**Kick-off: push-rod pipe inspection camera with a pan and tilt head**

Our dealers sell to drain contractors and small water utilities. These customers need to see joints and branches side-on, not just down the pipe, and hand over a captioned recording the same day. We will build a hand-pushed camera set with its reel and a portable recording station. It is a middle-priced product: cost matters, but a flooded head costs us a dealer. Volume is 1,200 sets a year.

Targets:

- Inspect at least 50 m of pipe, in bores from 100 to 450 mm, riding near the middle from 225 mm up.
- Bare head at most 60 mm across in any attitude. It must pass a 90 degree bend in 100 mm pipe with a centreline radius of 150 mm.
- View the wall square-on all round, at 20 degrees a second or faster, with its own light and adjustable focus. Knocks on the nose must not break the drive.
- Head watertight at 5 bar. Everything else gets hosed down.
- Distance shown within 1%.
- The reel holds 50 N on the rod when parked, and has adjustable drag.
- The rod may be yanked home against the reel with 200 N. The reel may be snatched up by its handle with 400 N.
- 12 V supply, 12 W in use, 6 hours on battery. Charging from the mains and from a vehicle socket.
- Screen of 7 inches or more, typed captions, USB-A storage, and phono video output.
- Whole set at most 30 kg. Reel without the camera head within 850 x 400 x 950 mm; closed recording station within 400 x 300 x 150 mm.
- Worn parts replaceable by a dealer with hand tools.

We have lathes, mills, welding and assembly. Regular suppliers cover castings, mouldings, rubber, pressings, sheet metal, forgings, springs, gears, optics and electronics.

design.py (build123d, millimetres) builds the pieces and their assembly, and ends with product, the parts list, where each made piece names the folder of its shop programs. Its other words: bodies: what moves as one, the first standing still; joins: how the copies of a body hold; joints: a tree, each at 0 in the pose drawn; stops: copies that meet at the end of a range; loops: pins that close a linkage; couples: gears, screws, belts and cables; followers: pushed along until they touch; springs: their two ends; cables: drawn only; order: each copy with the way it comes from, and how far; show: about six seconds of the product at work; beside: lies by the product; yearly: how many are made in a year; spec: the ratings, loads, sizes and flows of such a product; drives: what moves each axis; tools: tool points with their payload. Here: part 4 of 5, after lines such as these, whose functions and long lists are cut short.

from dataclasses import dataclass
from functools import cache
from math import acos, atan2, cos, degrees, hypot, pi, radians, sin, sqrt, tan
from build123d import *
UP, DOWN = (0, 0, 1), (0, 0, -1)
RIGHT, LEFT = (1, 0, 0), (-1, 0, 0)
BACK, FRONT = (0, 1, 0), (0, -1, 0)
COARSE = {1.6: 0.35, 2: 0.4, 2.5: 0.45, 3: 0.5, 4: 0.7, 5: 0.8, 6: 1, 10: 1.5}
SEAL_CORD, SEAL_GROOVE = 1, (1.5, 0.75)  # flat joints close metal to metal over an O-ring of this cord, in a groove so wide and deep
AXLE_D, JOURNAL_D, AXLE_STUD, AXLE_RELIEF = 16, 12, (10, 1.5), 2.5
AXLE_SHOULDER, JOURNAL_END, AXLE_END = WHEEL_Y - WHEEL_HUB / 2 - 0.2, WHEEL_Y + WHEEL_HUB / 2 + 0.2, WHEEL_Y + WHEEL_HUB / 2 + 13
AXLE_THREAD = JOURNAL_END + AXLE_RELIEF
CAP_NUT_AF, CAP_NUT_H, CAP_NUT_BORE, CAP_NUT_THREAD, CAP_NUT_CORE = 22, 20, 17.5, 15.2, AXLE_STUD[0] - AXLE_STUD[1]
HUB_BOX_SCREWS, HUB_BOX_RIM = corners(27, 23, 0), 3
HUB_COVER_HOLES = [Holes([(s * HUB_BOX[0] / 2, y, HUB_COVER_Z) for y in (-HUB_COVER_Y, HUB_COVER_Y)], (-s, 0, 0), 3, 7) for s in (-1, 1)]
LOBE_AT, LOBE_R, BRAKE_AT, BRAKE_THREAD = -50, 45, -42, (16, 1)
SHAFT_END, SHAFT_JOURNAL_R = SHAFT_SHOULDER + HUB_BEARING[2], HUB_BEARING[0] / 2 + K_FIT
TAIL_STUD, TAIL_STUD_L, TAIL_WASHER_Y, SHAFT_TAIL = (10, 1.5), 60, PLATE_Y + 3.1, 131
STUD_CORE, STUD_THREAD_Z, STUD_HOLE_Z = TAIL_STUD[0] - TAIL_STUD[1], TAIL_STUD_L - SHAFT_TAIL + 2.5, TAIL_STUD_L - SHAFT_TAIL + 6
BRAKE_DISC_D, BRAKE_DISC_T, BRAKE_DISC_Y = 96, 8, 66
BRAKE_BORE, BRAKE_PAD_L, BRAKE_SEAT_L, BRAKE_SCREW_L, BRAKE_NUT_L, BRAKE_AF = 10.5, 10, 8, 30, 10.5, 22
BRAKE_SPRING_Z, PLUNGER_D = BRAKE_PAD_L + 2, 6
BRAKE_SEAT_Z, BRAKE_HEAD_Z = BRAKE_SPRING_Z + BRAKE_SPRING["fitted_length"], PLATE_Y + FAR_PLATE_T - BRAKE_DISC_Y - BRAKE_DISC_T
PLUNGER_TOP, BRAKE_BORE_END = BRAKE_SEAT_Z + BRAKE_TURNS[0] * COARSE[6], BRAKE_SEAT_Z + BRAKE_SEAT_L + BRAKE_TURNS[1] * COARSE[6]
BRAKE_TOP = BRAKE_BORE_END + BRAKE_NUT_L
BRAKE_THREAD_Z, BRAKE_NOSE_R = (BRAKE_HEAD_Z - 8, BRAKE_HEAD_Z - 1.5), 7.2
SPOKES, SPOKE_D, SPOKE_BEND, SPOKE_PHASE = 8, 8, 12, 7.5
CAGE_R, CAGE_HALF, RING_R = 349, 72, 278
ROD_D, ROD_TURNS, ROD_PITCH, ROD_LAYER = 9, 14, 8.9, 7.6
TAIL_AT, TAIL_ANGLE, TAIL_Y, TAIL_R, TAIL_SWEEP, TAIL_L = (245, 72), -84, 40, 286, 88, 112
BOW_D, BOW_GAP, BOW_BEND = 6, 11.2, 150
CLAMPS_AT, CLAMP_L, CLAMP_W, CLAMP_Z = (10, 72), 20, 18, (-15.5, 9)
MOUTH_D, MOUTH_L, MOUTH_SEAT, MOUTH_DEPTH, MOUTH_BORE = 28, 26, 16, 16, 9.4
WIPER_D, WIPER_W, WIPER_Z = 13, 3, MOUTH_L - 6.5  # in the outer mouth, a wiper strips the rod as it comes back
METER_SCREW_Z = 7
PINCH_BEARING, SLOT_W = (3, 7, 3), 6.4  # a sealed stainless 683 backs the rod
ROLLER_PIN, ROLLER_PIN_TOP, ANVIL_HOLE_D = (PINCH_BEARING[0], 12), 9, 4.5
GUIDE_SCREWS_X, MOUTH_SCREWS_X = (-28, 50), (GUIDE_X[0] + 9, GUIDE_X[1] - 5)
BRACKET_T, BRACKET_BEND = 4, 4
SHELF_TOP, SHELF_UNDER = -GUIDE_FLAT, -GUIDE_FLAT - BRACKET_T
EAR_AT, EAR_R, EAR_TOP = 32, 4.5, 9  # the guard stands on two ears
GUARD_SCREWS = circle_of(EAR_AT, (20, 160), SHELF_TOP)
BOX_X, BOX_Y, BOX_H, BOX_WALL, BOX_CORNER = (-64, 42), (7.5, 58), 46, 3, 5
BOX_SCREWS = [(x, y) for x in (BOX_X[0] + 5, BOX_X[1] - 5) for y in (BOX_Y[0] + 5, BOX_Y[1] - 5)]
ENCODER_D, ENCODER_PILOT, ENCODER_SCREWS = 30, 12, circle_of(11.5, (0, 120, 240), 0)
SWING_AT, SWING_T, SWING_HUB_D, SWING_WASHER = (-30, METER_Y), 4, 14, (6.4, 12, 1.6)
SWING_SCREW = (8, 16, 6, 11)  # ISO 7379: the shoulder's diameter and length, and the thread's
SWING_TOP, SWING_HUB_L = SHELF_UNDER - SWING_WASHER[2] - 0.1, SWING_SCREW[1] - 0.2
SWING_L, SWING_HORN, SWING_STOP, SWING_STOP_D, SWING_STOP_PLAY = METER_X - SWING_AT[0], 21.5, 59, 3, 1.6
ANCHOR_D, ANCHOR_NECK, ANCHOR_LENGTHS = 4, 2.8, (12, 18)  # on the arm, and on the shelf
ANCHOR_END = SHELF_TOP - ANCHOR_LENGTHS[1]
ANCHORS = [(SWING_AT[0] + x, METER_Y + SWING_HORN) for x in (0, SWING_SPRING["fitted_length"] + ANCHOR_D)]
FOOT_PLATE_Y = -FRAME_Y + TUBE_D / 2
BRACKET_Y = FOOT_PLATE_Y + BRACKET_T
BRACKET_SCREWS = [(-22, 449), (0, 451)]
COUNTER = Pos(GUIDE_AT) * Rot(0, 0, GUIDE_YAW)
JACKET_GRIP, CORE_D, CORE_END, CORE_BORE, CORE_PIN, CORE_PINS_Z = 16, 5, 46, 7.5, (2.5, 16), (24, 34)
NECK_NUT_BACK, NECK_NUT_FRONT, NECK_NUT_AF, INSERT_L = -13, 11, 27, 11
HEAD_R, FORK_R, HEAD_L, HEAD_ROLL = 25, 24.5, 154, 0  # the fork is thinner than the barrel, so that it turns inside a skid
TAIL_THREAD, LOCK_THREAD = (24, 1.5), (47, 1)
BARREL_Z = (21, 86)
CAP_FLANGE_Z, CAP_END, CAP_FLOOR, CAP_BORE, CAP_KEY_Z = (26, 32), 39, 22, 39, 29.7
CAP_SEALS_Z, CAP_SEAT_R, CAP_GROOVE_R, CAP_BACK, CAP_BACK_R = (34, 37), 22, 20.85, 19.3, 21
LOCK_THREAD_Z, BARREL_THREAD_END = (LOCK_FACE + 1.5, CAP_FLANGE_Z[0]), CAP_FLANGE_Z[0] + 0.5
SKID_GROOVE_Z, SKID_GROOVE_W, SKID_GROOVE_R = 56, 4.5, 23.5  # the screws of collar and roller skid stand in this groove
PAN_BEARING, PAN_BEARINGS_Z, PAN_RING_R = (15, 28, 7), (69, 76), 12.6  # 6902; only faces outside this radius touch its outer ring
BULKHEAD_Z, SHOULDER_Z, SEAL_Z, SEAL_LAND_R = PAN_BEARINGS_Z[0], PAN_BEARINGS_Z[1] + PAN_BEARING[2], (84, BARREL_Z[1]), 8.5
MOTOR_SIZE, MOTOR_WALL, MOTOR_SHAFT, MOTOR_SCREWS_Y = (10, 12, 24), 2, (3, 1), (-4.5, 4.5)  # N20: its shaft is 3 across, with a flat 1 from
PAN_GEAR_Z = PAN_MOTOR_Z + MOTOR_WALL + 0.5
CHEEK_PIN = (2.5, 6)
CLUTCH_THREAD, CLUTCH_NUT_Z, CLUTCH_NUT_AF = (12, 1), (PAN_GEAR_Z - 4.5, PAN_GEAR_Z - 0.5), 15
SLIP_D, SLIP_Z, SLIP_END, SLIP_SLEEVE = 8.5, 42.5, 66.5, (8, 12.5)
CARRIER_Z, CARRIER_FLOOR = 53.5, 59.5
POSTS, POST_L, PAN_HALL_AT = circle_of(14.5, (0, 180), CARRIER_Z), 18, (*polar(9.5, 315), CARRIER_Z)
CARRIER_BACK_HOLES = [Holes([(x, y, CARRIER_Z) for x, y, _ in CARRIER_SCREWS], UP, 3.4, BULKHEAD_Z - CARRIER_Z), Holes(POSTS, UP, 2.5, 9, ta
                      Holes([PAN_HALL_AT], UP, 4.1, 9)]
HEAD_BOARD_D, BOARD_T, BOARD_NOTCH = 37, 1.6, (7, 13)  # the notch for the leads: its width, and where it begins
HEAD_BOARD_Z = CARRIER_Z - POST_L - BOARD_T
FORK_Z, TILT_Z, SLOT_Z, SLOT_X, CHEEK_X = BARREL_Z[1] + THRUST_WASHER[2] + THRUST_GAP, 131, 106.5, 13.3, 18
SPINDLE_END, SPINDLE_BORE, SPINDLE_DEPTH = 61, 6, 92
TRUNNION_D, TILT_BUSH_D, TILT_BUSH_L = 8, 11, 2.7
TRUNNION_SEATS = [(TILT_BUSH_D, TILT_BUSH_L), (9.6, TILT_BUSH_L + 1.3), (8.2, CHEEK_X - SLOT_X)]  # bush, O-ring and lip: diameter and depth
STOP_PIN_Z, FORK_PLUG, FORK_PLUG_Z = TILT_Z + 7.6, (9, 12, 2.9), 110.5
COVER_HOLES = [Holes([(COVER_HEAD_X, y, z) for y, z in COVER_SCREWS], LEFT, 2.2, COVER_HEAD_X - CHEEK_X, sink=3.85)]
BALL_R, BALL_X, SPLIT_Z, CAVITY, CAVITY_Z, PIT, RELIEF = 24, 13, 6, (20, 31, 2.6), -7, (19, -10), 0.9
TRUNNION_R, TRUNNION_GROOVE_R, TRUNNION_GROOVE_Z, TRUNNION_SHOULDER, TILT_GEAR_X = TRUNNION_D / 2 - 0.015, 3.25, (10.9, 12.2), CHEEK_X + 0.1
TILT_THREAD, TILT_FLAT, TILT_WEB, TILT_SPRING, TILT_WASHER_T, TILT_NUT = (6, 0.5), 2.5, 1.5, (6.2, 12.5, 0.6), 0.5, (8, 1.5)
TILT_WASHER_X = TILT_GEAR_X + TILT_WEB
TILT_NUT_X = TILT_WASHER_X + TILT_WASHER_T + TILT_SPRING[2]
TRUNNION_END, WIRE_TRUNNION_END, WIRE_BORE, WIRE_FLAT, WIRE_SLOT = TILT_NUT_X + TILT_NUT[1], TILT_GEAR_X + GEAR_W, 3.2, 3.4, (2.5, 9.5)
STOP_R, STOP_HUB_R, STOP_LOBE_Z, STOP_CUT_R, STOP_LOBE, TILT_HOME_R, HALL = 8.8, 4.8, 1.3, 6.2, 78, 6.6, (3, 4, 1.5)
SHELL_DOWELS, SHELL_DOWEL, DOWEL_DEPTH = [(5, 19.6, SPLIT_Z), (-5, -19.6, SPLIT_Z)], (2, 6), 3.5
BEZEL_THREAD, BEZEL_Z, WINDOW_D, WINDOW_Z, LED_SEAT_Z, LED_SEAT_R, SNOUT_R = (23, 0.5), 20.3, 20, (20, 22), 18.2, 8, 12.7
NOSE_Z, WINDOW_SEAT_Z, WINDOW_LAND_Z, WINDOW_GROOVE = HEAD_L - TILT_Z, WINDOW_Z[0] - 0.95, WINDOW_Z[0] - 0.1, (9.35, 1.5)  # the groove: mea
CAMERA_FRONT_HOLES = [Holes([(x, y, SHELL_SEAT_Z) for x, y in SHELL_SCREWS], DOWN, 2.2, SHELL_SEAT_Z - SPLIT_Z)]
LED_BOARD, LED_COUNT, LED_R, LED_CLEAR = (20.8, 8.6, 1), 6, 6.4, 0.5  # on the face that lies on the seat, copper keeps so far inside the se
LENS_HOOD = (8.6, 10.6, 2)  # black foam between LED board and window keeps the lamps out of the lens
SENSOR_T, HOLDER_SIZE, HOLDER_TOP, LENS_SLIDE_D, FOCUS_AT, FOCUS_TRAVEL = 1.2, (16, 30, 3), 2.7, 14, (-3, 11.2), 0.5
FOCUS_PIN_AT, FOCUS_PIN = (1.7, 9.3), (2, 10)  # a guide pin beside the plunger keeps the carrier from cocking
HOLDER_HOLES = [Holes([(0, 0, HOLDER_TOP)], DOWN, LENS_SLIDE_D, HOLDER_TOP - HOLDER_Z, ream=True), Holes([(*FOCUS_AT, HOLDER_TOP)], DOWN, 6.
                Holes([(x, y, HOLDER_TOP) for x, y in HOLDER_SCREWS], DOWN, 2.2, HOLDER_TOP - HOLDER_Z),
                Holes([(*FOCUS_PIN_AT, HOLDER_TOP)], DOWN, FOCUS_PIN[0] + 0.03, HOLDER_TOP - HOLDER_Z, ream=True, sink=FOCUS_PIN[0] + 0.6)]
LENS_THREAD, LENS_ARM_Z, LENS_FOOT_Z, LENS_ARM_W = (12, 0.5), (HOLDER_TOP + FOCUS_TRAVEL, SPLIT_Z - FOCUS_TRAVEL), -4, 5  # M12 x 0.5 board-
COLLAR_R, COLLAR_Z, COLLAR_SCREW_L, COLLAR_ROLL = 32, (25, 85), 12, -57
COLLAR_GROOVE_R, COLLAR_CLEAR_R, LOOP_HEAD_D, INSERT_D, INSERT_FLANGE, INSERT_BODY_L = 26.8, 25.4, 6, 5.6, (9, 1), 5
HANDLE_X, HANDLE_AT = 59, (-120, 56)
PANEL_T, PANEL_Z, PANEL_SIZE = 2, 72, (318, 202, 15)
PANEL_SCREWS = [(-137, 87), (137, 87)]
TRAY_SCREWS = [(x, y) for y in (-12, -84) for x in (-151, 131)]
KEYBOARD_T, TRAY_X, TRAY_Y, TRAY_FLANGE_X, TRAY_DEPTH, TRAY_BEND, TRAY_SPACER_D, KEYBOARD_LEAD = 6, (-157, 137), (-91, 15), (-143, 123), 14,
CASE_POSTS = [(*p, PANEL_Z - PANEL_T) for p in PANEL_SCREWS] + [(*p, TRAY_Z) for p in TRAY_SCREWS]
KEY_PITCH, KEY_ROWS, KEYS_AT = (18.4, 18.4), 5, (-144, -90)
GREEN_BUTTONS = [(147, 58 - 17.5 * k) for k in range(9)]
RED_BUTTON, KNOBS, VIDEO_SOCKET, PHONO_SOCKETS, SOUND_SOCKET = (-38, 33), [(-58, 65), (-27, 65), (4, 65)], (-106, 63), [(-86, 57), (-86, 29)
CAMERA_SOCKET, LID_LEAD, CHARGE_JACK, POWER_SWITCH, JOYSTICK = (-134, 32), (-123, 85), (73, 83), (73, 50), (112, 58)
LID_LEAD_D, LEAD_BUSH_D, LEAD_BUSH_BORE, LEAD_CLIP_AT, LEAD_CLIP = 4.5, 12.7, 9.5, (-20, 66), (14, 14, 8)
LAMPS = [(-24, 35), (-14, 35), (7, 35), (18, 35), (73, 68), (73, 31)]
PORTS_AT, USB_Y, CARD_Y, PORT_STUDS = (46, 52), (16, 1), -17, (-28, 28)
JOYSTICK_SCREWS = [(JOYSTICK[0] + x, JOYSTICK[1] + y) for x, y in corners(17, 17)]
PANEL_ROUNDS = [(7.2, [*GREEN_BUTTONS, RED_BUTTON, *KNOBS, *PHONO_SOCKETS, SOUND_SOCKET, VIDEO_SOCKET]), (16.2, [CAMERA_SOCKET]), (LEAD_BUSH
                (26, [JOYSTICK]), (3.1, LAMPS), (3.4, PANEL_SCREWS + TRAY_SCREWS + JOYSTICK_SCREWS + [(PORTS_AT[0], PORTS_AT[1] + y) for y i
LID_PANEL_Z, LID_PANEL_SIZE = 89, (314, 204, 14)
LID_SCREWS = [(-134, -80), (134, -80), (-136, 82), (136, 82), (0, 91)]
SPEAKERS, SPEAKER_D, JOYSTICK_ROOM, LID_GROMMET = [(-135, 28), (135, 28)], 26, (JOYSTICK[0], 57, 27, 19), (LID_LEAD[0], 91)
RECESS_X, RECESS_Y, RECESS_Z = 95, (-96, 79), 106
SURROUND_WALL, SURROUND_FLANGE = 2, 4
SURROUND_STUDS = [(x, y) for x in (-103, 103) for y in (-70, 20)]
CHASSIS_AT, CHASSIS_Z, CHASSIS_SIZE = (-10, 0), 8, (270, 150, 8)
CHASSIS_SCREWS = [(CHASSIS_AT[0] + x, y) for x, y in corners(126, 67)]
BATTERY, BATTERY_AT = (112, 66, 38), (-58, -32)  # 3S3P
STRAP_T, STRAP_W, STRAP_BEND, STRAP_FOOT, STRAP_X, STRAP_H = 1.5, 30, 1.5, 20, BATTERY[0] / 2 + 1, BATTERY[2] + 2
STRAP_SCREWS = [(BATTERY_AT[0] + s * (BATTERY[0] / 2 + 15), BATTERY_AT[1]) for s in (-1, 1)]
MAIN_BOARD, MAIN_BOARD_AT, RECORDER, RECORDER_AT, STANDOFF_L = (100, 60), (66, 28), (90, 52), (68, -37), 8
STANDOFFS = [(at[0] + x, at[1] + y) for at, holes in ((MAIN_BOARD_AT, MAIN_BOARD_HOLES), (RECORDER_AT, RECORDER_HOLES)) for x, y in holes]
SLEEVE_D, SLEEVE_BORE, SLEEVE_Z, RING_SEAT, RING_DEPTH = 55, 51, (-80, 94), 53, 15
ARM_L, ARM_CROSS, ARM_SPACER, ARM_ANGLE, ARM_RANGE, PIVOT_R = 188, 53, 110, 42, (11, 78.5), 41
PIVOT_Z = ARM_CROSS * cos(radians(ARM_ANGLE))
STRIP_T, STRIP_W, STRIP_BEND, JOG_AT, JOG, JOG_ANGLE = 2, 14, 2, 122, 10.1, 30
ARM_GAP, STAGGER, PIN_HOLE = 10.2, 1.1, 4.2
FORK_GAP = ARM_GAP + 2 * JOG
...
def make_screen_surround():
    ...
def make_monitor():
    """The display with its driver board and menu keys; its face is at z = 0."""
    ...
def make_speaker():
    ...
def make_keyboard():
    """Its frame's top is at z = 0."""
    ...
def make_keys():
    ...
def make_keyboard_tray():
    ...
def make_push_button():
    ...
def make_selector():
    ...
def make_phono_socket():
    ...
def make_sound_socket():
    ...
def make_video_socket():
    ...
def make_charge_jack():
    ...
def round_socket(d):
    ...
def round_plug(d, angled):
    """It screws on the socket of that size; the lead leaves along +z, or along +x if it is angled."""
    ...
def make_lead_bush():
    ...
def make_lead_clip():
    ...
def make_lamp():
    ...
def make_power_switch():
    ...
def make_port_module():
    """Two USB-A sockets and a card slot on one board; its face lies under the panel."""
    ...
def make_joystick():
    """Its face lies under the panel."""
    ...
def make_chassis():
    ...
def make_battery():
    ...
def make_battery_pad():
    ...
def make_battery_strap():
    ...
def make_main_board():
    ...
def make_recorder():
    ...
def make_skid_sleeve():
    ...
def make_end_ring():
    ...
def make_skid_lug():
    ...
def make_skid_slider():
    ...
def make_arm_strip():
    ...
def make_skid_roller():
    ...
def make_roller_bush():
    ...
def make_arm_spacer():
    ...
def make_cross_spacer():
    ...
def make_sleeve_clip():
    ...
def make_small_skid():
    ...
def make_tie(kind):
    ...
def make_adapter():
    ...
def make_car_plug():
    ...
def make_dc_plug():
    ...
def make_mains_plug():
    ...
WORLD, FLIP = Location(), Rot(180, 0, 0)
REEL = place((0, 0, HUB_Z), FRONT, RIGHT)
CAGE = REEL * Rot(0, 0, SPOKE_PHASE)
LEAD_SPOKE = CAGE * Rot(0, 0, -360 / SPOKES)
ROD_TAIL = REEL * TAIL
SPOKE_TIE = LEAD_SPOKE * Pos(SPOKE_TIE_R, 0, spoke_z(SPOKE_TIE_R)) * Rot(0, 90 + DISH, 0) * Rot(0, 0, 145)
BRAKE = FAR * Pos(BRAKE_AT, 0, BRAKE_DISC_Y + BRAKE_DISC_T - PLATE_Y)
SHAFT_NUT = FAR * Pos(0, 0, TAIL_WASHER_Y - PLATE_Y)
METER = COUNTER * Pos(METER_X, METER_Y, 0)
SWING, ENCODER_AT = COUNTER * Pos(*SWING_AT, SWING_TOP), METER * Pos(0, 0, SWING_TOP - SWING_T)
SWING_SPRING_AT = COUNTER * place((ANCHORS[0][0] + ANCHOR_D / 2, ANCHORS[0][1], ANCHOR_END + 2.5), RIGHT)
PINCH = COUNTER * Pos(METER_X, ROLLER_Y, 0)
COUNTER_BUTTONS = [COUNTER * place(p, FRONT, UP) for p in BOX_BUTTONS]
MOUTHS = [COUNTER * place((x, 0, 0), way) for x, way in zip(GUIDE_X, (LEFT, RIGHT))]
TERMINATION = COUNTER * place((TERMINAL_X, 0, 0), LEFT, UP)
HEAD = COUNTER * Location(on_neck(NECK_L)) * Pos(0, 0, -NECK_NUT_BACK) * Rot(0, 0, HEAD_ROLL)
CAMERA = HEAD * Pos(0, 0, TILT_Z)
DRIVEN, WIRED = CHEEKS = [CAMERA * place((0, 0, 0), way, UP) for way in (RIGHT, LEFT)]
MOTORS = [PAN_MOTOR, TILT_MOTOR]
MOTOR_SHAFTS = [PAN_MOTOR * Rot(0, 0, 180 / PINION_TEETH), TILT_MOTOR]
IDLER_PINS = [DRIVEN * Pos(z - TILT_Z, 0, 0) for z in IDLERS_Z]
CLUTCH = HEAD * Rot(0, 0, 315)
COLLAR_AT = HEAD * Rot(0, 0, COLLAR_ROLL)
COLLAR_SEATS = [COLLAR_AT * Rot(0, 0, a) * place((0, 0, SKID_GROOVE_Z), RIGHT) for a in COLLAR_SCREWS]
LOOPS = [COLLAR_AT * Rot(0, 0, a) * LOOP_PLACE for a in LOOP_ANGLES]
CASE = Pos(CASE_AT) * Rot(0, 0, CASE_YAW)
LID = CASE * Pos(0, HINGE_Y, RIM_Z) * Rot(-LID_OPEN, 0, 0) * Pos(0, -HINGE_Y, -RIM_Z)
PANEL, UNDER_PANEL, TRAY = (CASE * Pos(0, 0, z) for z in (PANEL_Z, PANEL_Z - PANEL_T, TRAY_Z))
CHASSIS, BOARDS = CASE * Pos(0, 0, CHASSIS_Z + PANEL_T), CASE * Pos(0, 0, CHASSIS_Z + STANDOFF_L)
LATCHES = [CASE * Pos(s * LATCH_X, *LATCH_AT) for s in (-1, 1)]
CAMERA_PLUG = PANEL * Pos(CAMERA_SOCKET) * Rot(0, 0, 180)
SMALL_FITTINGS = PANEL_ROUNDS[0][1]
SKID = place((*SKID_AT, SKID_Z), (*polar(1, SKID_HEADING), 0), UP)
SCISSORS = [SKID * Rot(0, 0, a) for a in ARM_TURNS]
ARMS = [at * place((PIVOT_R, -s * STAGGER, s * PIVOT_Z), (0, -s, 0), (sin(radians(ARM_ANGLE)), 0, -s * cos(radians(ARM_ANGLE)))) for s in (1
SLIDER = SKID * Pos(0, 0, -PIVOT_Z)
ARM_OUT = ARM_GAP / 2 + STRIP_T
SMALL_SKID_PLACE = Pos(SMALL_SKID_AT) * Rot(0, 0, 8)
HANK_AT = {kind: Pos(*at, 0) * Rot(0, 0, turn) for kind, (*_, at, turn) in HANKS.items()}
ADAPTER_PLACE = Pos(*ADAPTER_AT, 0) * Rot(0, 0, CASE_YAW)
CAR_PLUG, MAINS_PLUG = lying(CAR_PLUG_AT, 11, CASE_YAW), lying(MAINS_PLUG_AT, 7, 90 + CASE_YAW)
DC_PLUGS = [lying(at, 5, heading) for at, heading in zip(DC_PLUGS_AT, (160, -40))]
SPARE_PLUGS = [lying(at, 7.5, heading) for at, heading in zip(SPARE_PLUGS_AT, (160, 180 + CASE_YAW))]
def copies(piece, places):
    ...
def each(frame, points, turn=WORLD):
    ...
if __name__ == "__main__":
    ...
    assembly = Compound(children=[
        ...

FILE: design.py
        BRAKE * make_brake_sleeve(),  # Brake sleeve-1
        BRAKE * Pos(0, 0, BRAKE_SEAT_Z + BRAKE_SCREW_L) * make_brake_knob(),  # Brake knob-1
        BRAKE * Pos(0, 0, BRAKE_SEAT_Z) * make_brake_seat(),  # Brake seat-1
        BRAKE * Pos(0, 0, BRAKE_SPRING_Z) * make_brake_spring(),  # Brake spring-1
        BRAKE * make_brake_plunger(),  # Brake plunger-1
        BRAKE * make_brake_pad(),  # Brake pad-1
        LEAD_SPOKE * make_shaft(),  # Shaft-1
        REEL * Pos(0, 0, TAIL_STUD_L - SHAFT_TAIL) * make_shaft_stud(),  # Shaft stud-1
        SHAFT_NUT * ring(10.5, 20, 2),  # Shaft thrust washer-1
        SHAFT_NUT * Pos(0, 0, 2) * ring(10.5, 20, 2),  # Shaft washer-1
        SHAFT_NUT * Pos(0, 0, 4) * nut(10, 16, 8.4, 3),  # Shaft nut-1
        CAGE * make_cage_hub(),  # Cage hub-1
        CAGE * Pos(0, 0, -BRAKE_DISC_Y - BRAKE_DISC_T) * make_brake_disc(),  # Brake disc-1
        *copies(make_spoke(), [CAGE * Rot(0, 0, 360 * k / SPOKES) for k in range(SPOKES)]),  # Spoke
        SPOKE_TIE * cable_tie(SPOKE_D),  # Spoke tie-1
        REEL * Pos(0, 0, CAGE_HALF) * Rot(0, 0, -60) * make_cage_ring(),  # Cage ring-1
        ROD_TAIL * make_tail_bow(),  # Tail bow-1
        *copies(make_rod_clamp(), [ROD_TAIL * Pos(x, 0, 0) for x in CLAMPS_AT]),  # Rod clamp
        *copies(screw("ISO4026", 4, 5), [ROD_TAIL * place((x, -ROD_D / 2 - 4.95, 0), FRONT) for x in CLAMPS_AT]),  # Rod screw
        *copies(wing_screw(4, 8), [ROD_TAIL * place((x, -BOW_D / 2 - 8, -BOW_GAP), FRONT, RIGHT) for x in CLAMPS_AT]),  # Clamp screw
        REEL * make_rod_coil(),  # Rod coil-1
        ROD_TAIL * place((TAIL_L - 16, 0, 0), RIGHT) * make_tail_connector(),  # Tail connector-1
        place((0, BRACKET_Y, 0), FRONT, RIGHT) * make_counter_foot(),  # Counter foot-1
        make_counter_bracket(),  # Counter bracket-1
        *copies(screw("ISO7380", 4, 16), [place((x, FOOT_PLATE_Y, z), FRONT) for x, z in BRACKET_SCREWS]),  # Bracket screw
        *copies(nut(4, 7, 3.2, 1.8), [place((x, BRACKET_Y + BRACKET_T, z), BACK) for x, z in BRACKET_SCREWS]),  # Bracket nut
        *copies(screw("ISO7380", 4, 10), each(COUNTER, [(x, 0, SHELF_UNDER) for x in GUIDE_SCREWS_X], FLIP)),  # Guide screw
        SWING * make_swing_arm(),  # Swing arm-1
        COUNTER * Pos(*SWING_AT, SHELF_UNDER - SWING_WASHER[2]) * make_swing_screw(),  # Swing screw-1
        COUNTER * Pos(*SWING_AT, SHELF_UNDER - SWING_WASHER[2]) * ring(*SWING_WASHER),  # Swing washer-1
        COUNTER * Pos(*SWING_AT, SHELF_TOP) * nut(6, 10, 5.2),  # Swing nut-1
        COUNTER * Pos(SWING_AT[0] + SWING_STOP, SWING_AT[1], SHELF_TOP - 10) * pin(SWING_STOP_D, 10),  # Swing stop-1
        COUNTER * Pos(*ANCHORS[0], ANCHOR_END) * anchor(ANCHOR_LENGTHS[0]),  # Arm anchor-1
        COUNTER * Pos(*ANCHORS[1], ANCHOR_END) * anchor(ANCHOR_LENGTHS[1]),  # Shelf anchor-1
        SWING_SPRING_AT * make_swing_spring(),  # Swing spring-1
        ENCODER_AT * make_encoder(),  # Encoder-1
        ENCODER_AT * make_encoder_shaft(),  # Encoder shaft-1
        *copies(screw("ISO10642", 3, 10), each(METER * Pos(0, 0, SWING_TOP), ENCODER_SCREWS) + each(COUNTER * Pos(0, 0, SHELF_TOP), BOX_SCREWS)),  # Shelf screw
        METER * make_shelf_upstand(),  # Shelf upstand-1
        METER * make_measuring_wheel(),  # Measuring wheel-1
        METER * place((0, 6.5, METER_SCREW_Z), BACK) * screw("ISO4026", 3, 4),  # Wheel screw-1
        METER * make_wheel_guard(),  # Wheel guard-1
        *copies(screw("ISO7045", 3, 25), each(METER * Pos(0, 0, EAR_TOP - SHELF_TOP), GUARD_SCREWS)),  # Guard screw
        COUNTER * make_counter_housing(),  # Counter housing-1
        COUNTER * Pos(0, 0, SHELF_UNDER - SEAL_GROOVE[1] / 2) * make_counter_gasket(),  # Counter gasket-1
        COUNTER * place((0, 0, 0), RIGHT, DOWN) * make_rod_guide(),  # Rod guide-1
        *copies(make_guide_mouth(), MOUTHS),  # Guide mouth
        MOUTHS[0] * Pos(0, 0, WIPER_Z) * make_rod_wiper(),  # Rod wiper-1
        *copies(screw("ISO7380", 5, 6), [COUNTER * place((x, -MOUTH_SEAT / 2 - 5.975, 0), FRONT) for x in MOUTH_SCREWS_X]),  # Mouth screw
        PINCH * Pos(0, 0, -PINCH_BEARING[2] / 2) * bearing(PINCH_BEARING, True),  # Pinch roller-1
        PINCH * Pos(0, 0, -PINCH_BEARING[2] / 2) * bearing(PINCH_BEARING, False),  # Pinch roller inner-1
        PINCH * Pos(0, 0, ROLLER_PIN_TOP - ROLLER_PIN[1]) * pin(*ROLLER_PIN),  # Roller pin-1
        TERMINATION * make_rod_end(),  # Rod end-1
        TERMINATION * make_termination(),  # Termination-1
        *copies(pin(*CORE_PIN), [TERMINATION * place((-CORE_PIN[1] / 2, 0, z), RIGHT) for z in CORE_PINS_Z]),  # Core pin
        COUNTER * make_neck_spring(),  # Neck spring-1
        HEAD * make_neck_nut(),  # Neck nut-1
        HEAD * make_socket_insert(),  # Socket insert-1
        HEAD * Pos(0, 0, INSERT_SEAT_Z / 2) * o_ring(17, 2),  # Tail seal-1
        HEAD * make_pin_insert(),  # Pin insert-1
        HEAD * make_rear_cap(),  # Rear cap-1
        *copies(o_ring(2 * CAP_GROOVE_R - 0.2, 1.5), [HEAD * Pos(0, 0, z) for z in CAP_SEALS_Z]),  # Cap seal
        HEAD * make_lock_ring(),  # Lock ring-1
        HEAD * place((HEAD_R, 0, CAP_KEY_Z), RIGHT) * screw("ISO4026", 3, 4),  # Cap key-1
        HEAD * make_barrel(),  # Barrel-1
        HEAD * make_pan_seal(),  # Pan seal-1
        HEAD * Pos(0, 0, sum(SEAL_Z) / 2) * o_ring(19, 1.5),  # Pan seal spring-1
        HEAD * Pos(0, 0, BARREL_Z[1]) * make_thrust_washer(),  # Thrust washer-1
        *copies(bearing(PAN_BEARING, True), [HEAD * Pos(0, 0, z) for z in PAN_BEARINGS_Z]),  # Pan bearing outer
        *copies(bearing(PAN_BEARING, False), [HEAD * Pos(0, 0, z) for z in PAN_BEARINGS_Z]),  # Pan bearing inner
        HEAD * Pos(0, 0, PAN_GEAR_Z) * make_pan_gear(),  # Pan gear-1
        HEAD * Pos(0, 0, CLUTCH_NUT_Z[1]) * ring(12.2, 17, 0.5),  # Clutch washer-1
        CLUTCH * Pos(0, 0, CLUTCH_NUT_Z[0]) * Rot(0, 0, 30) * nut(CLUTCH_THREAD[0], CLUTCH_NUT_AF, CLUTCH_NUT_Z[1] - CLUTCH_NUT_Z[0]),  # Clutch nut-1
        *copies(pin(3, 1), [CLUTCH * place((CLUTCH_NUT_AF / 2, 0, sum(CLUTCH_NUT_Z) / 2), RIGHT), WIRED * Pos(-TILT_HOME_R, 0, TILT_GEAR_X + STOP_LOBE_Z)]),  # Home magnet
        HEAD * make_motor_carrier(),  # Motor carrier-1
        *copies(screw("ISO4762", 3, 20), each(HEAD, CARRIER_BACK_HOLES[0].at, FLIP)),  # Carrier screw
        *copies(make_gearmotor(), MOTORS),  # Gearmotor
        *copies(make_gearmotor_shaft(), MOTOR_SHAFTS),  # Gearmotor shaft
        *copies(screw("DIN965", 1.6, 4), [at * Pos(0, y, MOTOR_WALL - 0.1) for at in MOTORS for y in MOTOR_SCREWS_Y]),  # Motor screw
        MOTOR_SHAFTS[0] * Pos(0, 0, MOTOR_WALL + 0.5) * make_pinion(),  # Pinion-1
        MOTOR_SHAFTS[1] * Pos(0, 0, MOTOR_WALL + 0.5) * make_tilt_pinion(),  # Tilt pinion-1
        HEAD * Pos(0, 0, CARRIER_Z) * ring(*SLIP_SLEEVE, CARRIER_FLOOR - CARRIER_Z),  # Slip ring sleeve-1
        HEAD * make_pan_slip_ring(),  # Pan slip ring-1
        HEAD * make_pan_slip_rotor(),  # Pan slip rotor-1
        HEAD * Pos(PAN_HALL_AT) * pin(4, 7.5),  # Pan home switch-1
        *copies(make_board_post(), each(HEAD, POSTS)),  # Board post
        HEAD * Pos(0, 0, HEAD_BOARD_Z) * make_head_board(),  # Head board-1
        *copies(screw("ISO7045", 2.5, 6), each(HEAD * Pos(0, 0, -POST_L - BOARD_T), POSTS, FLIP)),  # Head board screw
        HEAD * make_fork(),  # Fork-1
        *copies(o_ring(TRUNNION_D, 1), [at * Pos(0, 0, CHEEK_X - (TILT_BUSH_L + TRUNNION_SEATS[1][1]) / 2) for at in CHEEKS]),  # Trunnion seal
        *copies(make_tilt_bush(), [at * Pos(0, 0, CHEEK_X - TILT_BUSH_L) for at in CHEEKS]),  # Tilt bush
        DRIVEN * make_trunnion(),  # Trunnion-1
        WIRED * make_wire_trunnion(),  # Wire trunnion-1
        *copies(o_ring(2 * TRUNNION_GROOVE_R, 1), [at * Pos(0, 0, sum(TRUNNION_GROOVE_Z) / 2) for at in CHEEKS]),  # Camera seal
        WIRED * Pos(0, 0, WIRE_TRUNNION_END - 9.5) * ring(2.6, WIRE_BORE - 0.05, 9),  # Wire liner-1
        *copies(pin(*CHEEK_PIN), [at * Pos(0, 0, CHEEK_X - 3) for at in (*IDLER_PINS, WIRED * Pos(STOP_PIN_Z - TILT_Z, 0, 0))]),  # Cheek pin
        *copies(make_idler(), [at * Pos(0, 0, TILT_GEAR_X) for at in IDLER_PINS]),  # Idler
        DRIVEN * Pos(0, 0, TILT_GEAR_X) * make_tilt_gear(),  # Tilt gear-1
        DRIVEN * Pos(0, 0, TILT_WASHER_X) * make_tilt_washer(),  # Tilt washer-1
        DRIVEN * Pos(0, 0, TILT_WASHER_X + TILT_WASHER_T) * ring(*TILT_SPRING),  # Tilt clutch spring-1
        DRIVEN * Pos(0, 0, TILT_NUT_X) * nut(TILT_THREAD[0], *TILT_NUT),  # Tilt nut-1
        WIRED * Pos(0, 0, TILT_GEAR_X) * make_stop_disc(),  # Stop disc-1
        WIRED * Pos(-TILT_HOME_R, 0, CHEEK_X) * make_hall_switch(),  # Tilt home switch-1
        WIRED * Pos(FORK_PLUG_Z - TILT_Z, 0, CHEEK_X) * make_fork_plug(),  # Fork plug-1
        *copies(make_cheek_gasket(), [HEAD * Rot(0, 0, a) * place((CHEEK_X - SEAL_GROOVE[1] / 2, 0, 0), RIGHT, BACK) for a in (0, 180)]),  # Cheek gasket
        *copies(make_cheek_cover(), [HEAD * Rot(0, 0, a) for a in (0, 180)]),  # Cheek cover
        *copies(screw("DIN965", 2, 6), [HEAD * Rot(0, 0, a) * place(p, RIGHT) for a in (0, 180) for p in COVER_HOLES[0].at]),  # Cover screw
        CAMERA * make_camera_back(),  # Camera back-1
        CAMERA * Pos(0, 0, SPLIT_Z - SEAL_GROOVE[1] / 2) * make_camera_gasket(),  # Camera gasket-1
        *copies(pin(*SHELL_DOWEL), each(CAMERA * Pos(0, 0, -DOWEL_DEPTH), SHELL_DOWELS)),  # Shell dowel
        CAMERA * make_camera_front(),  # Camera front-1
        *copies(screw("ISO4762", 2, 6), each(CAMERA, CAMERA_FRONT_HOLES[0].at)),  # Shell screw
        CAMERA * Pos(0, 0, CAVITY_Z) * make_sensor_board(),  # Sensor board-1
        CAMERA * make_lens_holder(),  # Lens holder-1
        *copies(screw("ISO7045", 2, 12), each(CAMERA, HOLDER_HOLES[2].at)),  # Holder screw
        CAMERA * Pos(FOCUS_AT) * make_focus_motor(),  # Focus motor-1
        CAMERA * Pos(*FOCUS_AT, -3) * pin(1.5, LENS_ARM_Z[1] + 3),  # Focus plunger-1
        CAMERA * make_lens_carrier(),  # Lens carrier-1
        CAMERA * Pos(*FOCUS_PIN_AT, LENS_ARM_Z[1] - FOCUS_PIN[1]) * pin(*FOCUS_PIN),  # Focus pin-1
        CAMERA * make_lens(),  # Lens-1
        CAMERA * Pos(0, 0, LED_SEAT_Z - LED_BOARD[2]) * make_led_board(),  # LED board-1
        CAMERA * Pos(0, 0, LED_SEAT_Z) * ring(*LENS_HOOD),  # Lens hood-1
        CAMERA * Pos(0, 0, (WINDOW_SEAT_Z + WINDOW_Z[0]) / 2) * o_ring(17.5, 1.2),  # Window seal-1
        CAMERA * Pos(0, 0, WINDOW_Z[0]) * turned([(0, 0), (WINDOW_D / 2, 0, -0.1), (WINDOW_D / 2, 2, -0.1), (0, 2)]),  # Window-1
        CAMERA * make_bezel(),  # Bezel-1
        COLLAR_AT * make_collar(),  # Collar-1
        *copies(make_collar_insert(), [at * Pos(0, 0, COLLAR_CLEAR_R) for at in COLLAR_SEATS]),  # Collar insert
        *copies(screw("ISO7380", 4, COLLAR_SCREW_L), [at * Pos(0, 0, SKID_GROOVE_R + COLLAR_SCREW_L) for at in COLLAR_SEATS]),  # Collar screw
        *copies(make_centring_loop(), LOOPS),  # Centring loop
        CASE * make_case_base(),  # Case base-1
        LID * make_case_lid(),  # Case lid-1
        LID * make_lid_seal(),  # Lid seal-1
        *copies(make_case_latch(), LATCHES),  # Case latch
        CASE * Pos(0, *HANDLE_AT) * make_case_handle(),  # Case handle-1
        CASE * Pos(0, 0, CHASSIS_Z) * make_chassis(),  # Chassis-1
        *copies(ring(3, 4.2, STANDOFF_L), each(CASE * Pos(0, 0, CHASSIS_Z), STANDOFFS)),  # Standoff
        *copies(screw("ISO7045", 3, 6), each(CHASSIS, CHASSIS_SCREWS) + each(BOARDS * Pos(0, 0, BOARD_T), STANDOFFS) + each(CHASSIS * Pos(0, 0, STRAP_T), STRAP_SCREWS)),  # Chassis screw
        CHASSIS * Pos(LEAD_CLIP_AT) * make_lead_clip(),  # Lead clip-1
        CHASSIS * Pos(BATTERY_AT) * make_battery(),  # Battery-1
        CHASSIS * Pos(*BATTERY_AT, BATTERY[2]) * make_battery_pad(),  # Battery pad-1
        *copies(turned([(1.5, -0.9), (2.1, -0.9), (2.1, 0), (3.15, 0), (3.15, 1.5), (1.5, 1.5)]), each(CASE * Pos(0, 0, CHASSIS_Z), STRAP_SCREWS, FLIP)),  # Strap nut
        CHASSIS * Pos(BATTERY_AT) * make_battery_strap(),  # Battery strap-1
        BOARDS * Pos(MAIN_BOARD_AT) * make_main_board(),  # Main board-1
        BOARDS * Pos(RECORDER_AT) * make_recorder(),  # Recorder-1
        TRAY * make_keyboard_tray(),  # Keyboard tray-1
        *copies(ring(3.2, TRAY_SPACER_D, PANEL_T + KEYBOARD_T), each(TRAY, TRAY_SCREWS)),  # Tray spacer
        *copies(screw("ISO7380", 3, 16), each(PANEL, TRAY_SCREWS)),  # Tray screw
        UNDER_PANEL * make_control_panel(),  # Control panel-1
        *copies(screw("ISO7380", 3, 8), each(PANEL, PANEL_SCREWS + JOYSTICK_SCREWS + PANEL_ROUNDS[-1][1][-2:]) + each(LID * Pos(0, 0, LID_PANEL_Z), LID_SCREWS, FLIP)),  # Panel screw

        UNDER_PANEL * Pos(KEYS_AT) * make_keyboard(),  # Keyboard-1
        UNDER_PANEL * Pos(*KEYS_AT, 1.5) * make_keys(),  # Keys-1
        *copies(make_push_button(), each(PANEL, GREEN_BUTTONS) + COUNTER_BUTTONS),  # Green button
        PANEL * Pos(RED_BUTTON) * make_push_button(),  # Red button-1
        *copies(make_selector(), each(PANEL, KNOBS)),  # Selector
        *copies(make_phono_socket(), each(PANEL, PHONO_SOCKETS)),  # Phono socket
        PANEL * Pos(SOUND_SOCKET) * make_sound_socket(),  # Sound socket-1
        PANEL * Pos(VIDEO_SOCKET) * make_video_socket(),  # Video socket-1
        *copies(nut(7, 10, 2), each(UNDER_PANEL, SMALL_FITTINGS, FLIP) + [at * Pos(0, 0, -BOX_WALL) * FLIP for at in COUNTER_BUTTONS]),  # Fitting nut
        PANEL * Pos(CHARGE_JACK) * make_charge_jack(),  # Charge jack-1
        UNDER_PANEL * Pos(CHARGE_JACK) * FLIP * nut(8, 11, 2),  # Jack nut-1
        CAMERA_PLUG * round_socket(16),  # Camera socket-1
        UNDER_PANEL * Pos(CAMERA_SOCKET) * FLIP * Rot(0, 0, 30) * nut(16, 19, 3),  # Camera socket nut-1
        PANEL * Pos(LID_LEAD) * make_lead_bush(),  # Lead bush-1
        CAMERA_PLUG * round_plug(16, True),  # Camera plug-1
        PANEL * Pos(POWER_SWITCH) * Rot(0, 0, 90) * make_power_switch(),  # Power switch-1
        *copies(make_lamp(), each(UNDER_PANEL * Pos(0, 0, -1), LAMPS)),  # Lamp
        UNDER_PANEL * Pos(PORTS_AT) * make_port_module(),  # Port module-1
        UNDER_PANEL * Pos(JOYSTICK) * make_joystick(),  # Joystick-1
        LID * Pos(0, 0, LID_PANEL_Z) * make_lid_panel(),  # Lid panel-1
        *copies(pin(3, 10), each(LID * Pos(0, 0, LID_PANEL_Z), SURROUND_STUDS)),  # Surround stud
        LID * make_screen_surround(),  # Screen surround-1
        *copies(nut(3, 5.5, 2.4), each(LID * Pos(0, 0, SURROUND_Z + SURROUND_WALL), SURROUND_STUDS)),  # Surround nut
        LID * Pos(0, 0, RECESS_Z + SURROUND_WALL) * make_monitor(),  # Monitor-1
        *copies(make_speaker(), each(LID * Pos(0, 0, LID_PANEL_Z), SPEAKERS)),  # Speaker
        SKID * make_skid_sleeve(),  # Skid sleeve-1
        SKID * Pos(0, 0, SLEEVE_Z[1]) * make_end_ring(),  # End ring-1
        *copies(nut(4, 7, 3.2), [SKID * place((-SLEEVE_D / 2, 0, z), LEFT) for z in (*SLEEVE_SCREWS_Z, SLEEVE_STOP_Z)]),  # Sleeve nut
        *copies(screw("ISO4026", 4, 10), [SKID * place((-SLEEVE_BORE / 2 - 10, 0, z), LEFT) for z in SLEEVE_SCREWS_Z]),  # Sleeve screw
        SKID * place((-SLEEVE_D / 2 - 3.2, 0, SLEEVE_STOP_Z), LEFT) * screw("ISO7380", 4, 8),  # Sleeve stop-1
        SKID * Pos(0, 0, SLIDER_STOP_Z - 1.02) * make_sleeve_clip(),  # Sleeve clip-1
        *copies(make_skid_lug(), [at * place((0, -STAGGER - LUG_T / 2, PIVOT_Z), BACK, RIGHT) for at in SCISSORS]),  # Skid lug
        SLIDER * make_skid_slider(),  # Skid slider-1
        *copies(wing_screw(4, 12), [SLIDER * Rot(0, 0, a) * place((SLEEVE_D / 2 + 12, 0, 0), RIGHT, BACK) for a in WING_SCREWS]),  # Wing screw
        *copies(make_arm_strip(), [at * turn * Pos(0, 0, ARM_GAP / 2) for at in ARMS for turn in (WORLD, FLIP)]),  # Arm strip
        *copies(make_arm_spacer(), [at * Pos(ARM_SPACER, 0, -ARM_GAP / 2) for at in ARMS]),  # Arm spacer
        *copies(rivet(4, 2 * ARM_OUT), [at * Pos(ARM_SPACER, 0, ARM_OUT) for at in ARMS]),  # Spacer rivet
        *copies(make_roller_bush(), [at * Pos(ARM_L, 0, FORK_GAP / 2) * FLIP for at in ARMS]),  # Roller bush
        *copies(make_skid_roller(), [at * Pos(ARM_L, 0, -STAGGER) for at in ARMS]),  # Skid roller
        *copies(rivet(4, FORK_GAP + 2 * STRIP_T), [at * Pos(ARM_L, 0, FORK_GAP / 2 + STRIP_T) for at in ARMS]),  # Roller rivet
        *copies(screw("ISO7380", 4, 20), [at * Pos(0, 0, ARM_OUT + 0.05) for at in ARMS]),  # Pivot bolt
        *copies(screw("ISO7380", 4, 25), [at * Pos(ARM_CROSS, 0, ARM_OUT) for at in ARMS[:3]]),  # Cross bolt
        *copies(make_cross_spacer(), [at * Pos(ARM_CROSS, 0, -STAGGER - CROSS_GAP / 2) for at in ARMS[:3]]),  # Cross spacer
        *copies(nut(4, 7, 3.2, 1.8), [at * Pos(0, 0, -ARM_OUT - 0.05) * FLIP for at in ARMS] + [at * Pos(ARM_CROSS, 0, -ARM_OUT - 2 * STAGGER - 0.1) * FLIP for at in ARMS[:3]]),  # Pivot nut
        SMALL_SKID_PLACE * make_small_skid(),  # Small skid-1
        *copies(screw("ISO4762", 5, 35), [SMALL_SKID_PLACE * place((SMALL_SKID_SEAT, *p), RIGHT) for p in SMALL_SKID_SCREWS]),  # Small skid screw
        HANK_AT["car"] * make_tie("car"),  # Car lead tie-1
        HANK_AT["spare"] * make_tie("spare"),  # Spare lead tie-1
        HANK_AT["mains"] * make_tie("mains"),  # Mains lead tie-1
        HANK_AT["charge"] * make_tie("charge"),  # Charge lead tie-1
        CAR_PLUG * make_car_plug(),  # Car plug-1
        MAINS_PLUG * make_mains_plug(),  # Mains plug-1
        *copies(make_dc_plug(), DC_PLUGS),  # DC plug
        *copies(round_plug(12, False), SPARE_PLUGS),  # Spare plug
        ADAPTER_PLACE * make_adapter(),  # Adapter-1
    ])


# ================================================================ the product
def spot(frame, p=(0, 0, 0)):
    return [round(v, 3) for v in (frame * Pos(p)).position]


def way(frame, v=UP):
    return [round(c, 6) for c in ((frame * Pos(v)).position - frame.position).normalized()]


def some(name, *numbers):
    return [f"{name}-{n}" for n in numbers]


def span(name, last, first=1):
    return some(name, *range(first, last + 1))


def one(*names):
    return [f"{name}-1" for name in names]


def made(name, material, finish, **more):
    return {name: {"folder": name.lower().replace(" ", "_"), "material": material, "finish": finish, **more}}


def bought(name, what, finish=None, **more):
    return {name: {"bought": what, **({"finish": finish} if finish else {}), **more}}


def thread(male, size, start, end):
    start, end = ((0, 0, p) if not isinstance(p, tuple) else p for p in (start, end))
    return {"male": male, "d": size[0], "pitch": size[1], "from": list(start), "to": list(end)}


def tapped(d, places, along, depth):
    return [thread(False, (d, COARSE[d]), tuple(p), tuple(Vector(p) + Vector(along) * depth)) for p in places]


def hinge(name, on, moves, frame, at=(0, 0, 0), axis=UP, **more):
    return {"name": name, "type": "hinge", "on": on, "moves": moves, "at": spot(frame, at), "axis": way(frame, axis), **more}


def slide(*args, **more):
    return {**hinge(*args, **more), "type": "slide"}


def put(names, frame=WORLD, side=None, travel=30, **more):
    return {"put": [names] if isinstance(names, str) else names, **({"from": way(frame, side), "travel": travel} if side else {}), **more}


def behind_plate(depth, side):
    """The way of a nut or screw behind the near plate: into the cage, aside, and out through its open face."""
    return [[0, depth, 0], [side * 120, 0, 0], [0, -150, 0]]


def group(name, *steps):
    return {"group": name, "steps": list(steps)}


def lead(d, finish, *legs):
    """A cable through legs of (body, frame, points...); at each point it heads from the one before to the one after."""
    spots = [(body, Vector(spot(frame, p))) for body, frame, *points in legs for p in points]
    unit = [(b[1] - a[1]).normalized() for a, b in zip(spots, spots[1:])]
    heads = [unit[0], *[(a + b).normalized() for a, b in zip(unit, unit[1:])], unit[-1]]
    return {"d": d, "finish": finish, "through": [[body, [round(v, 2) for v in p], [round(v, 3) for v in head]] for (body, p), head in zip(spots, heads)]}


STAINLESS, ALLOY, SHEET, BRASS, POM = "stainless steel 304", "aluminium 6061-T6", "aluminium 5052-H32", "brass C360", "acetal (POM)"
BRIGHT, BLACK, GREY, YELLOW, BLUE, WHITE = "stainless steel", "#17181a plastic", "#9a9d98 paint", "#f0d80e plastic", "#1d4fc0 plastic", "#f2f4f7 plastic"
CASE_KIND, WHEEL_KIND = "ABS protective case 336 x 220 x 124 with lid seal, handle, latches and threaded inserts", "wheel 200 x 38, five spokes, rubber tyre, 12 mm bore"
GEARMOTOR, FOCUS_MOTOR = "DC gear motor 10 x 12, 12 V 1 W, 12 rpm, 0.12 N m", "linear stepper actuator 6 mm, 5 V 0.3 W, 2 mm stroke"
PAN_SLIP, HUB_SLIP, ENCODER = "capsule slip ring 8.5 mm, 12 ways, 1 A", "capsule slip ring 22 mm, 6 ways, 2 A", "shaft encoder 30 mm with a shaft seal, IP65, two channels, 140 pulses, 5 V"
FINE, KEYBOARD = (7, 0.75), "USB keyboard module, 78 keys, 5 V"
NECK = [thread(True, FINE, 0, -8)]

PIECES = {
    **made("Foot loop", STAINLESS, BRIGHT), **made("Near frame", STAINLESS, BRIGHT), **made("Far frame", STAINLESS, BRIGHT),
    **bought("Foot bolt", "ISO4762 M6x30", BRIGHT), **bought("Dome nut", "DIN1587 M6", BRIGHT), **made("Bolt bush", "stainless steel 303", BRIGHT),
    **bought("Tube plug", "ribbed plug for 20 x 1.5 tube", "black rubber", material="rubber"),
    **made("Grip", "rubber EPDM", "black rubber"),
    **bought("Transport strap", "hook-and-loop strap 28 x 800", "#141414 fabric", material="fabric"),
    **bought("Lead tie", "cable tie 3.6 x 140", WHITE, material="PA6", flexible=True), **bought("Spoke tie", "cable tie 3.6 x 100", WHITE, material="PA6", flexible=True),
    **made("Axle", STAINLESS, BRIGHT, threads=[thread(True, AXLE_STUD, s * AXLE_END, s * AXLE_THREAD) for s in (-1, 1)]),
    **bought("Wheel", WHEEL_KIND, BLACK, material="PP", grams=220), **bought("Tyre", WHEEL_KIND, "black rubber", material="rubber", grams=430),
    **made("Cap nut", STAINLESS, BRIGHT, threads=[thread(False, AXLE_STUD, 0, CAP_NUT_THREAD)]),
    **made("Near plate", STAINLESS, BRIGHT), **made("Far plate", STAINLESS, BRIGHT),
    **bought("Counter bolt", "ISO7380 M6x40", BRIGHT), **bought("Plate bolt", "ISO7380 M6x35", BRIGHT), **bought("Plate nut", "ISO7040 M6", BRIGHT),
    **made("Bearing housing", ALLOY, "aluminium"), **bought("Housing screw", "ISO10642 M4x12", BRIGHT),
    **bought("Hub bearing outer", "BEARING 6004"), **bought("Hub bearing inner", "BEARING 6004"),
    **bought("Hub slip ring", HUB_SLIP, BLACK, grams=20), **bought("Hub slip rotor", HUB_SLIP, BLACK, grams=6), **bought("Slip ring screw", "ISO7045 M3x6"),
    **bought("Hub box", "die-cast aluminium box 64 x 58 x 34, drilled for fittings", "#b4b8bb paint", material="aluminium A380",
             threads=tapped(3, HUB_BOX_SCREWS, UP, 10) + [t for h in HUB_COVER_HOLES for t in tapped(h.d, h.at, h.along, h.depth)]),
    **bought("Hub box screw", "ISO7045 M3x12", BRIGHT), **bought("Hub cover screw", "ISO7045 M3x6", BRIGHT), **bought("Hub gasket", "O-ring 71 x 1", "black rubber", material="rubber NBR"),
    **bought("Lead seal", "headed cable sealing plug for a 10 mm bore and a 5 mm lead", "black rubber", material="rubber NBR"),
    **bought("Counter socket", "circular socket 12 mm, 6 pins", "nickel", grams=8, threads=[thread(True, (12, 1), 0, -8), thread(True, (12, 1), 7, 2)]),
    **bought("Socket nut", "panel nut M12 x 1", "nickel", material=BRASS, threads=[thread(False, (12, 1), 0, 2.5)]),
    **bought("Hub plug", "angled circular plug 12 mm, 6 pins, keyed", BLUE, grams=14, threads=[thread(False, (12, 1), 2.2, 7)]),
    **bought("Counter plug", "circular plug 12 mm, 6 pins, keyed", BLUE, grams=14, threads=[thread(False, (12, 1), 2.2, 7)]),
    **bought("Grommet", "strain-relief grommet for a 9 mm hole, grips 4.5 to 5 mm", "black rubber", material="rubber"),
    **bought("Brake knob", "star knob screw M6 x 30", BLACK, grams=18, threads=[thread(True, (6, 1), 0, -BRAKE_SCREW_L)]), **made("Brake pad", "phenolic laminate", "#6b4226 plastic"),
    **made("Brake sleeve", "stainless steel 303", BRIGHT, threads=[thread(True, BRAKE_THREAD, *BRAKE_THREAD_Z), thread(False, (6, 1), BRAKE_TOP, BRAKE_BORE_END)]),
    **made("Brake seat", BRASS, "brass", threads=[thread(False, (6, 1), BRAKE_SEAT_L, 0)]), **made("Brake spring", STAINLESS, BRIGHT), **made("Brake plunger", BRASS, "brass"),
    **bought("Slip ring coupling", "rubber hose 7 x 13, 34 long", "black rubber", material="rubber"),
    **bought("Shaft stud", "ROD M10x60", BRIGHT), **bought("Shaft thrust washer", "NYLON M10"), **bought("Shaft washer", "ISO7089 M10", BRIGHT), **bought("Shaft nut", "ISO7040 M10", BRIGHT),
    **made("Shaft", STAINLESS, BRIGHT, threads=[thread(False, TAIL_STUD, -SHAFT_END, STUD_THREAD_Z)]), **made("Cage hub", STAINLESS, BRIGHT), **made("Brake disc", STAINLESS, BRIGHT),
    **made("Spoke", STAINLESS, BRIGHT), **made("Cage ring", STAINLESS, BRIGHT), **made("Tail bow", STAINLESS, BRIGHT),
    **made("Rod clamp", ALLOY, "#1b1c1e paint"), **bought("Rod screw", "ISO4026 M4x5", BRIGHT),
    **bought("Clamp screw", "wing screw DIN 316 M4 x 8", BRIGHT, material=STAINLESS, threads=[thread(True, (4, 0.7), 0, -8)]),
    **bought("Rod coil", "push cable 9 mm x 60 m, fibreglass core and five wires, the supply pair 0.5 mm2", YELLOW, material="fibreglass", grams=6000),
    **bought("Tail connector", "in-line circular connector 14 mm, 5 pins, mated", "nickel", grams=45),
    **made("Counter foot", SHEET, "#e4e6e6 paint"), **made("Counter bracket", SHEET, "#e4e6e6 paint"), **bought("Bracket screw", "ISO7380 M4x16", BRIGHT), **bought("Bracket nut", "ISO10511 M4", BRIGHT),
    **made("Swing arm", ALLOY, "aluminium"), **made("Swing spring", STAINLESS, BRIGHT), **bought("Swing stop", "ISO2338 3x10", BRIGHT),
    **bought("Swing screw", "shoulder screw ISO 7379 8 x 16, M6", BRIGHT, material=STAINLESS, threads=[thread(True, (6, 1), SWING_SCREW[3], 0)]),
    **bought("Swing washer", "ISO7089 M6", BRIGHT), **bought("Swing nut", "ISO4032 M6", BRIGHT),
    **bought("Arm anchor", "grooved pin with neck DIN 1469 4 x 12", BRIGHT, material="stainless steel 303"),
    **bought("Shelf anchor", "grooved pin with neck DIN 1469 4 x 18", BRIGHT, material="stainless steel 303"),
    **bought("Encoder", ENCODER, "aluminium", grams=65, threads=tapped(3, ENCODER_SCREWS, DOWN, 7)), **bought("Encoder shaft", ENCODER, "steel", grams=9),
    **bought("Shelf screw", "ISO10642 M3x10", BRIGHT), **made("Measuring wheel", "stainless steel 303", BRIGHT), **bought("Wheel screw", "ISO4026 M3x4", BRIGHT),
    **made("Wheel guard", ALLOY, GREY), **bought("Guard screw", "ISO7045 M3x25", BRIGHT), **made("Counter housing", ALLOY, GREY), **made("Shelf upstand", ALLOY, "aluminium"),
    **bought("Counter gasket", "O-ring 93 x 1", "black rubber", material="rubber NBR"), **bought("Rod wiper", "lip wiper ring 9 x 13 x 3", "black rubber", material="rubber NBR"),
    **made("Rod guide", ALLOY, "aluminium"), **bought("Guide screw", "ISO7380 M4x10", BRIGHT), **made("Guide mouth", BRASS, "brass"), **bought("Mouth screw", "ISO7380 M5x6", BRIGHT),
    **bought("Pinch roller", "BEARING 683"), **bought("Pinch roller inner", "BEARING 683"), **bought("Roller pin", "ISO2338 3x12", BRIGHT),
    **bought("Rod end", "leading end of the 9 mm push cable", YELLOW, material="fibreglass", grams=24),
    **made("Termination", STAINLESS, BRIGHT), **bought("Core pin", "ISO2338 2.5x16", BRIGHT),
    **bought("Neck spring", "close-wound stainless neck spring 3.5 x 20 x 160", BRIGHT, material="stainless spring steel 301", flexible=True),
    **made("Neck nut", STAINLESS, BRIGHT, threads=[thread(False, TAIL_THREAD, NECK_NUT_FRONT, 2)]),
    **bought("Socket insert", "sealed five-way socket insert 13 mm, with contact rings", BLACK, material="PBT-GF30"), **bought("Pin insert", "sealed five-pin insert 14 mm, with sprung pins", BLACK, material="PBT-GF30"),
    **bought("Tail seal", "ORING 17x2", material="rubber NBR"),
    **made("Rear cap", STAINLESS, BRIGHT, threads=[thread(True, TAIL_THREAD, 0, 8)]), **bought("Cap seal", "ORING 41.5x1.5", material="rubber NBR"),
    **made("Lock ring", STAINLESS, BRIGHT, threads=[thread(True, LOCK_THREAD, *LOCK_THREAD_Z[::-1])]), **bought("Cap key", "ISO4026 M3x4", BRIGHT),
    **made("Barrel", STAINLESS, BRIGHT, threads=[thread(False, LOCK_THREAD, BARREL_Z[0], BARREL_THREAD_END)]),
    **made("Thrust washer", POM, BLACK), **made("Pan seal", "PTFE", WHITE), **bought("Pan seal spring", "ORING 19x1.5", material="rubber NBR"),
    **bought("Pan bearing outer", "BEARING 6902"), **bought("Pan bearing inner", "BEARING 6902"),
    **made("Pan gear", BRASS, "brass"),
    **bought("Clutch washer", "wave washer 12.2 x 17 x 0.5", "steel", material="spring steel", flexible=True),  # it presses with 140 N, and is drawn flat
    **bought("Clutch nut", "brass lock nut M12 x 1, 15 across flats", "brass", material=BRASS, threads=[thread(False, CLUTCH_THREAD, 0, CLUTCH_NUT_Z[1] - CLUTCH_NUT_Z[0])]), **bought("Home magnet", "MAGNET 3x1"),
    **made("Motor carrier", ALLOY, "aluminium"), **bought("Carrier screw", "ISO4762 M3x20"),
    **bought("Gearmotor", GEARMOTOR, "steel", grams=9.5, threads=tapped(1.6, [(0, y, 0) for y in MOTOR_SCREWS_Y], DOWN, 2.6)), **bought("Gearmotor shaft", GEARMOTOR, "steel", grams=0.5),
    **bought("Motor screw", "countersunk screw DIN 965 M1.6 x 4", "steel", material=STAINLESS, threads=[thread(True, (1.6, 0.35), -0.7, -4)]), **made("Pinion", BRASS, "brass"),
    **made("Tilt pinion", BRASS, "brass"), **bought("Slip ring sleeve", "silicone sponge tube 8 x 12.5, 6 long", "#b5533c foam", material="foam"),
    **bought("Pan slip ring", PAN_SLIP, BLACK, grams=3), **bought("Pan slip rotor", PAN_SLIP, BLACK, grams=1), **bought("Pan home switch", "potted Hall switch 4 mm, 5 V", BLACK, grams=0.3),
    **bought("Board post", "hexagon spacer M2.5 x 18, male and female", "brass", material=BRASS, threads=[thread(True, (2.5, 0.45), 0, 5), thread(False, (2.5, 0.45), -POST_L, 7 - POST_L)]),
    **made("Head board", "FR4", "green"), **bought("Head board screw", "ISO7045 M2.5x6"),
    **made("Fork", STAINLESS, BRIGHT, threads=[thread(True, CLUTCH_THREAD, SPINDLE_END, PAN_GEAR_Z)]), **bought("Trunnion seal", "ORING 8x1", material="rubber NBR"),
    **made("Tilt bush", "phosphor bronze", "bronze"), **bought("Camera seal", "ORING 6.5x1", material="rubber NBR"), **bought("Cheek pin", "ISO2338 2.5x6"),
    **made("Trunnion", "stainless steel 303", BRIGHT, threads=[thread(True, TILT_THREAD, TRUNNION_END, TILT_NUT_X - 0.7)]), **made("Wire trunnion", "stainless steel 303", BRIGHT),
    **bought("Wire liner", "nylon sleeving 2.6 x 3.2, 9 long", WHITE, material="PA6"), **made("Idler", BRASS, "brass"), **made("Tilt gear", BRASS, "brass"), **made("Tilt washer", STAINLESS, BRIGHT),
    **bought("Tilt clutch spring", "disc spring DIN 2093 B 12.5", "steel", material="spring steel", flexible=True),  # 0.85 high when free; it is drawn flat
    **bought("Tilt nut", "panel nut M6 x 0.5", "nickel", material=BRASS, threads=[thread(False, TILT_THREAD, 0, TILT_NUT[1])]),
    **made("Stop disc", BRASS, "brass"), **bought("Tilt home switch", "Hall switch TO-92S, 5 V", BLACK, grams=0.1),
    **bought("Fork plug", "in-line connector 1 mm, 10 pins, keyed, mated", WHITE, grams=0.4),
    **bought("Cheek gasket", "O-ring 39.5 x 1", "black rubber", material="rubber NBR"), **made("Cheek cover", STAINLESS, BRIGHT),
    **bought("Cover screw", "countersunk screw DIN 965 M2 x 6", BRIGHT, material=STAINLESS, threads=[thread(True, (2, 0.4), -0.9, -6)]),
    **made("Camera back", STAINLESS, BRIGHT),
    **bought("Camera gasket", "O-ring 33 x 1", "black rubber", material="rubber NBR"), **bought("Shell dowel", "ISO2338 2x6", BRIGHT),
    **made("Camera front", STAINLESS, BRIGHT, threads=[thread(False, BEZEL_THREAD, NOSE_Z - 0.3, BEZEL_Z + RELIEF)]), **bought("Shell screw", "ISO4762 M2x6", BRIGHT),
    **bought("Sensor board", "camera module 1/3 inch, 720p analogue video, with focus driver, 7 to 14 V 1 W", "#1c5a2e plastic", grams=3),
    **made("Lens holder", ALLOY, "black anodised aluminium"), **bought("Holder screw", "ISO7045 M2x12"),
    **bought("Focus motor", FOCUS_MOTOR, "steel", grams=1.2), **bought("Focus plunger", FOCUS_MOTOR, "steel", grams=0.1), **made("Lens carrier", "PET", BLACK),
    **bought("Focus pin", "ISO2338 2x10"), **bought("Lens hood", "self-adhesive foam ring 8.6 x 10.6 x 2", "black foam", material="foam"),
    **bought("Lens", "board lens M12 x 0.5, 120 degrees", BLACK, grams=4, threads=[thread(True, LENS_THREAD, -2, LENS_ARM_Z[1])]),
    **made("LED board", "FR4", "white"), **bought("Window seal", "ORING 17.5x1.2", material="rubber NBR"),
    **bought("Window", "sapphire window 20 x 2", "clear", material="glass", grams=2.5),
    **made("Bezel", STAINLESS, BRIGHT, threads=[thread(True, BEZEL_THREAD, BEZEL_Z, NOSE_Z)]),
    **made("Collar", "PA6", BLACK), **bought("Collar screw", "ISO7380 M4x12", BRIGHT), **made("Centring loop", "PA6", WHITE, set=True),
    **bought("Collar insert", "knurled press-in insert M4 x 6 with a 9 mm flange", "brass", material=BRASS, threads=[thread(False, (4, 0.7), INSERT_FLANGE[1] + INSERT_BODY_L, 0)]),
    **bought("Case base", CASE_KIND, BLACK, material="ABS", threads=tapped(3, CASE_POSTS, DOWN, 8) + tapped(3, [(*p, CHASSIS_Z) for p in CHASSIS_SCREWS], DOWN, 5.5)),
    **bought("Case lid", CASE_KIND, BLACK, material="ABS", threads=tapped(3, [(*p, SURROUND_Z) for p in LID_SCREWS], UP, 8)),
    **bought("Case latch", CASE_KIND, BLACK, material="ABS"), **bought("Case handle", CASE_KIND, BLACK, material="ABS"),
    **bought("Lid seal", CASE_KIND, "black foam", material="foam"),
    **made("Chassis", SHEET, "aluminium"), **bought("Standoff", "STANDOFF M3x8"), **bought("Chassis screw", "ISO7045 M3x6"),
    **bought("Battery", "lithium-ion pack 11.1 V 7 Ah with protection board and thermistor", "#2458b8 plastic", grams=460), **made("Battery strap", SHEET, "aluminium"),
    **bought("Battery pad", "self-adhesive foam tape 30 x 3, 90 long", "black foam", material="foam"), **bought("Strap nut", "CLINCH M3"),
    **made("Main board", "FR4", "green"), **bought("Recorder", "video recorder module with text overlay, 12 V 3 W", "#1c5a2e plastic", grams=45),
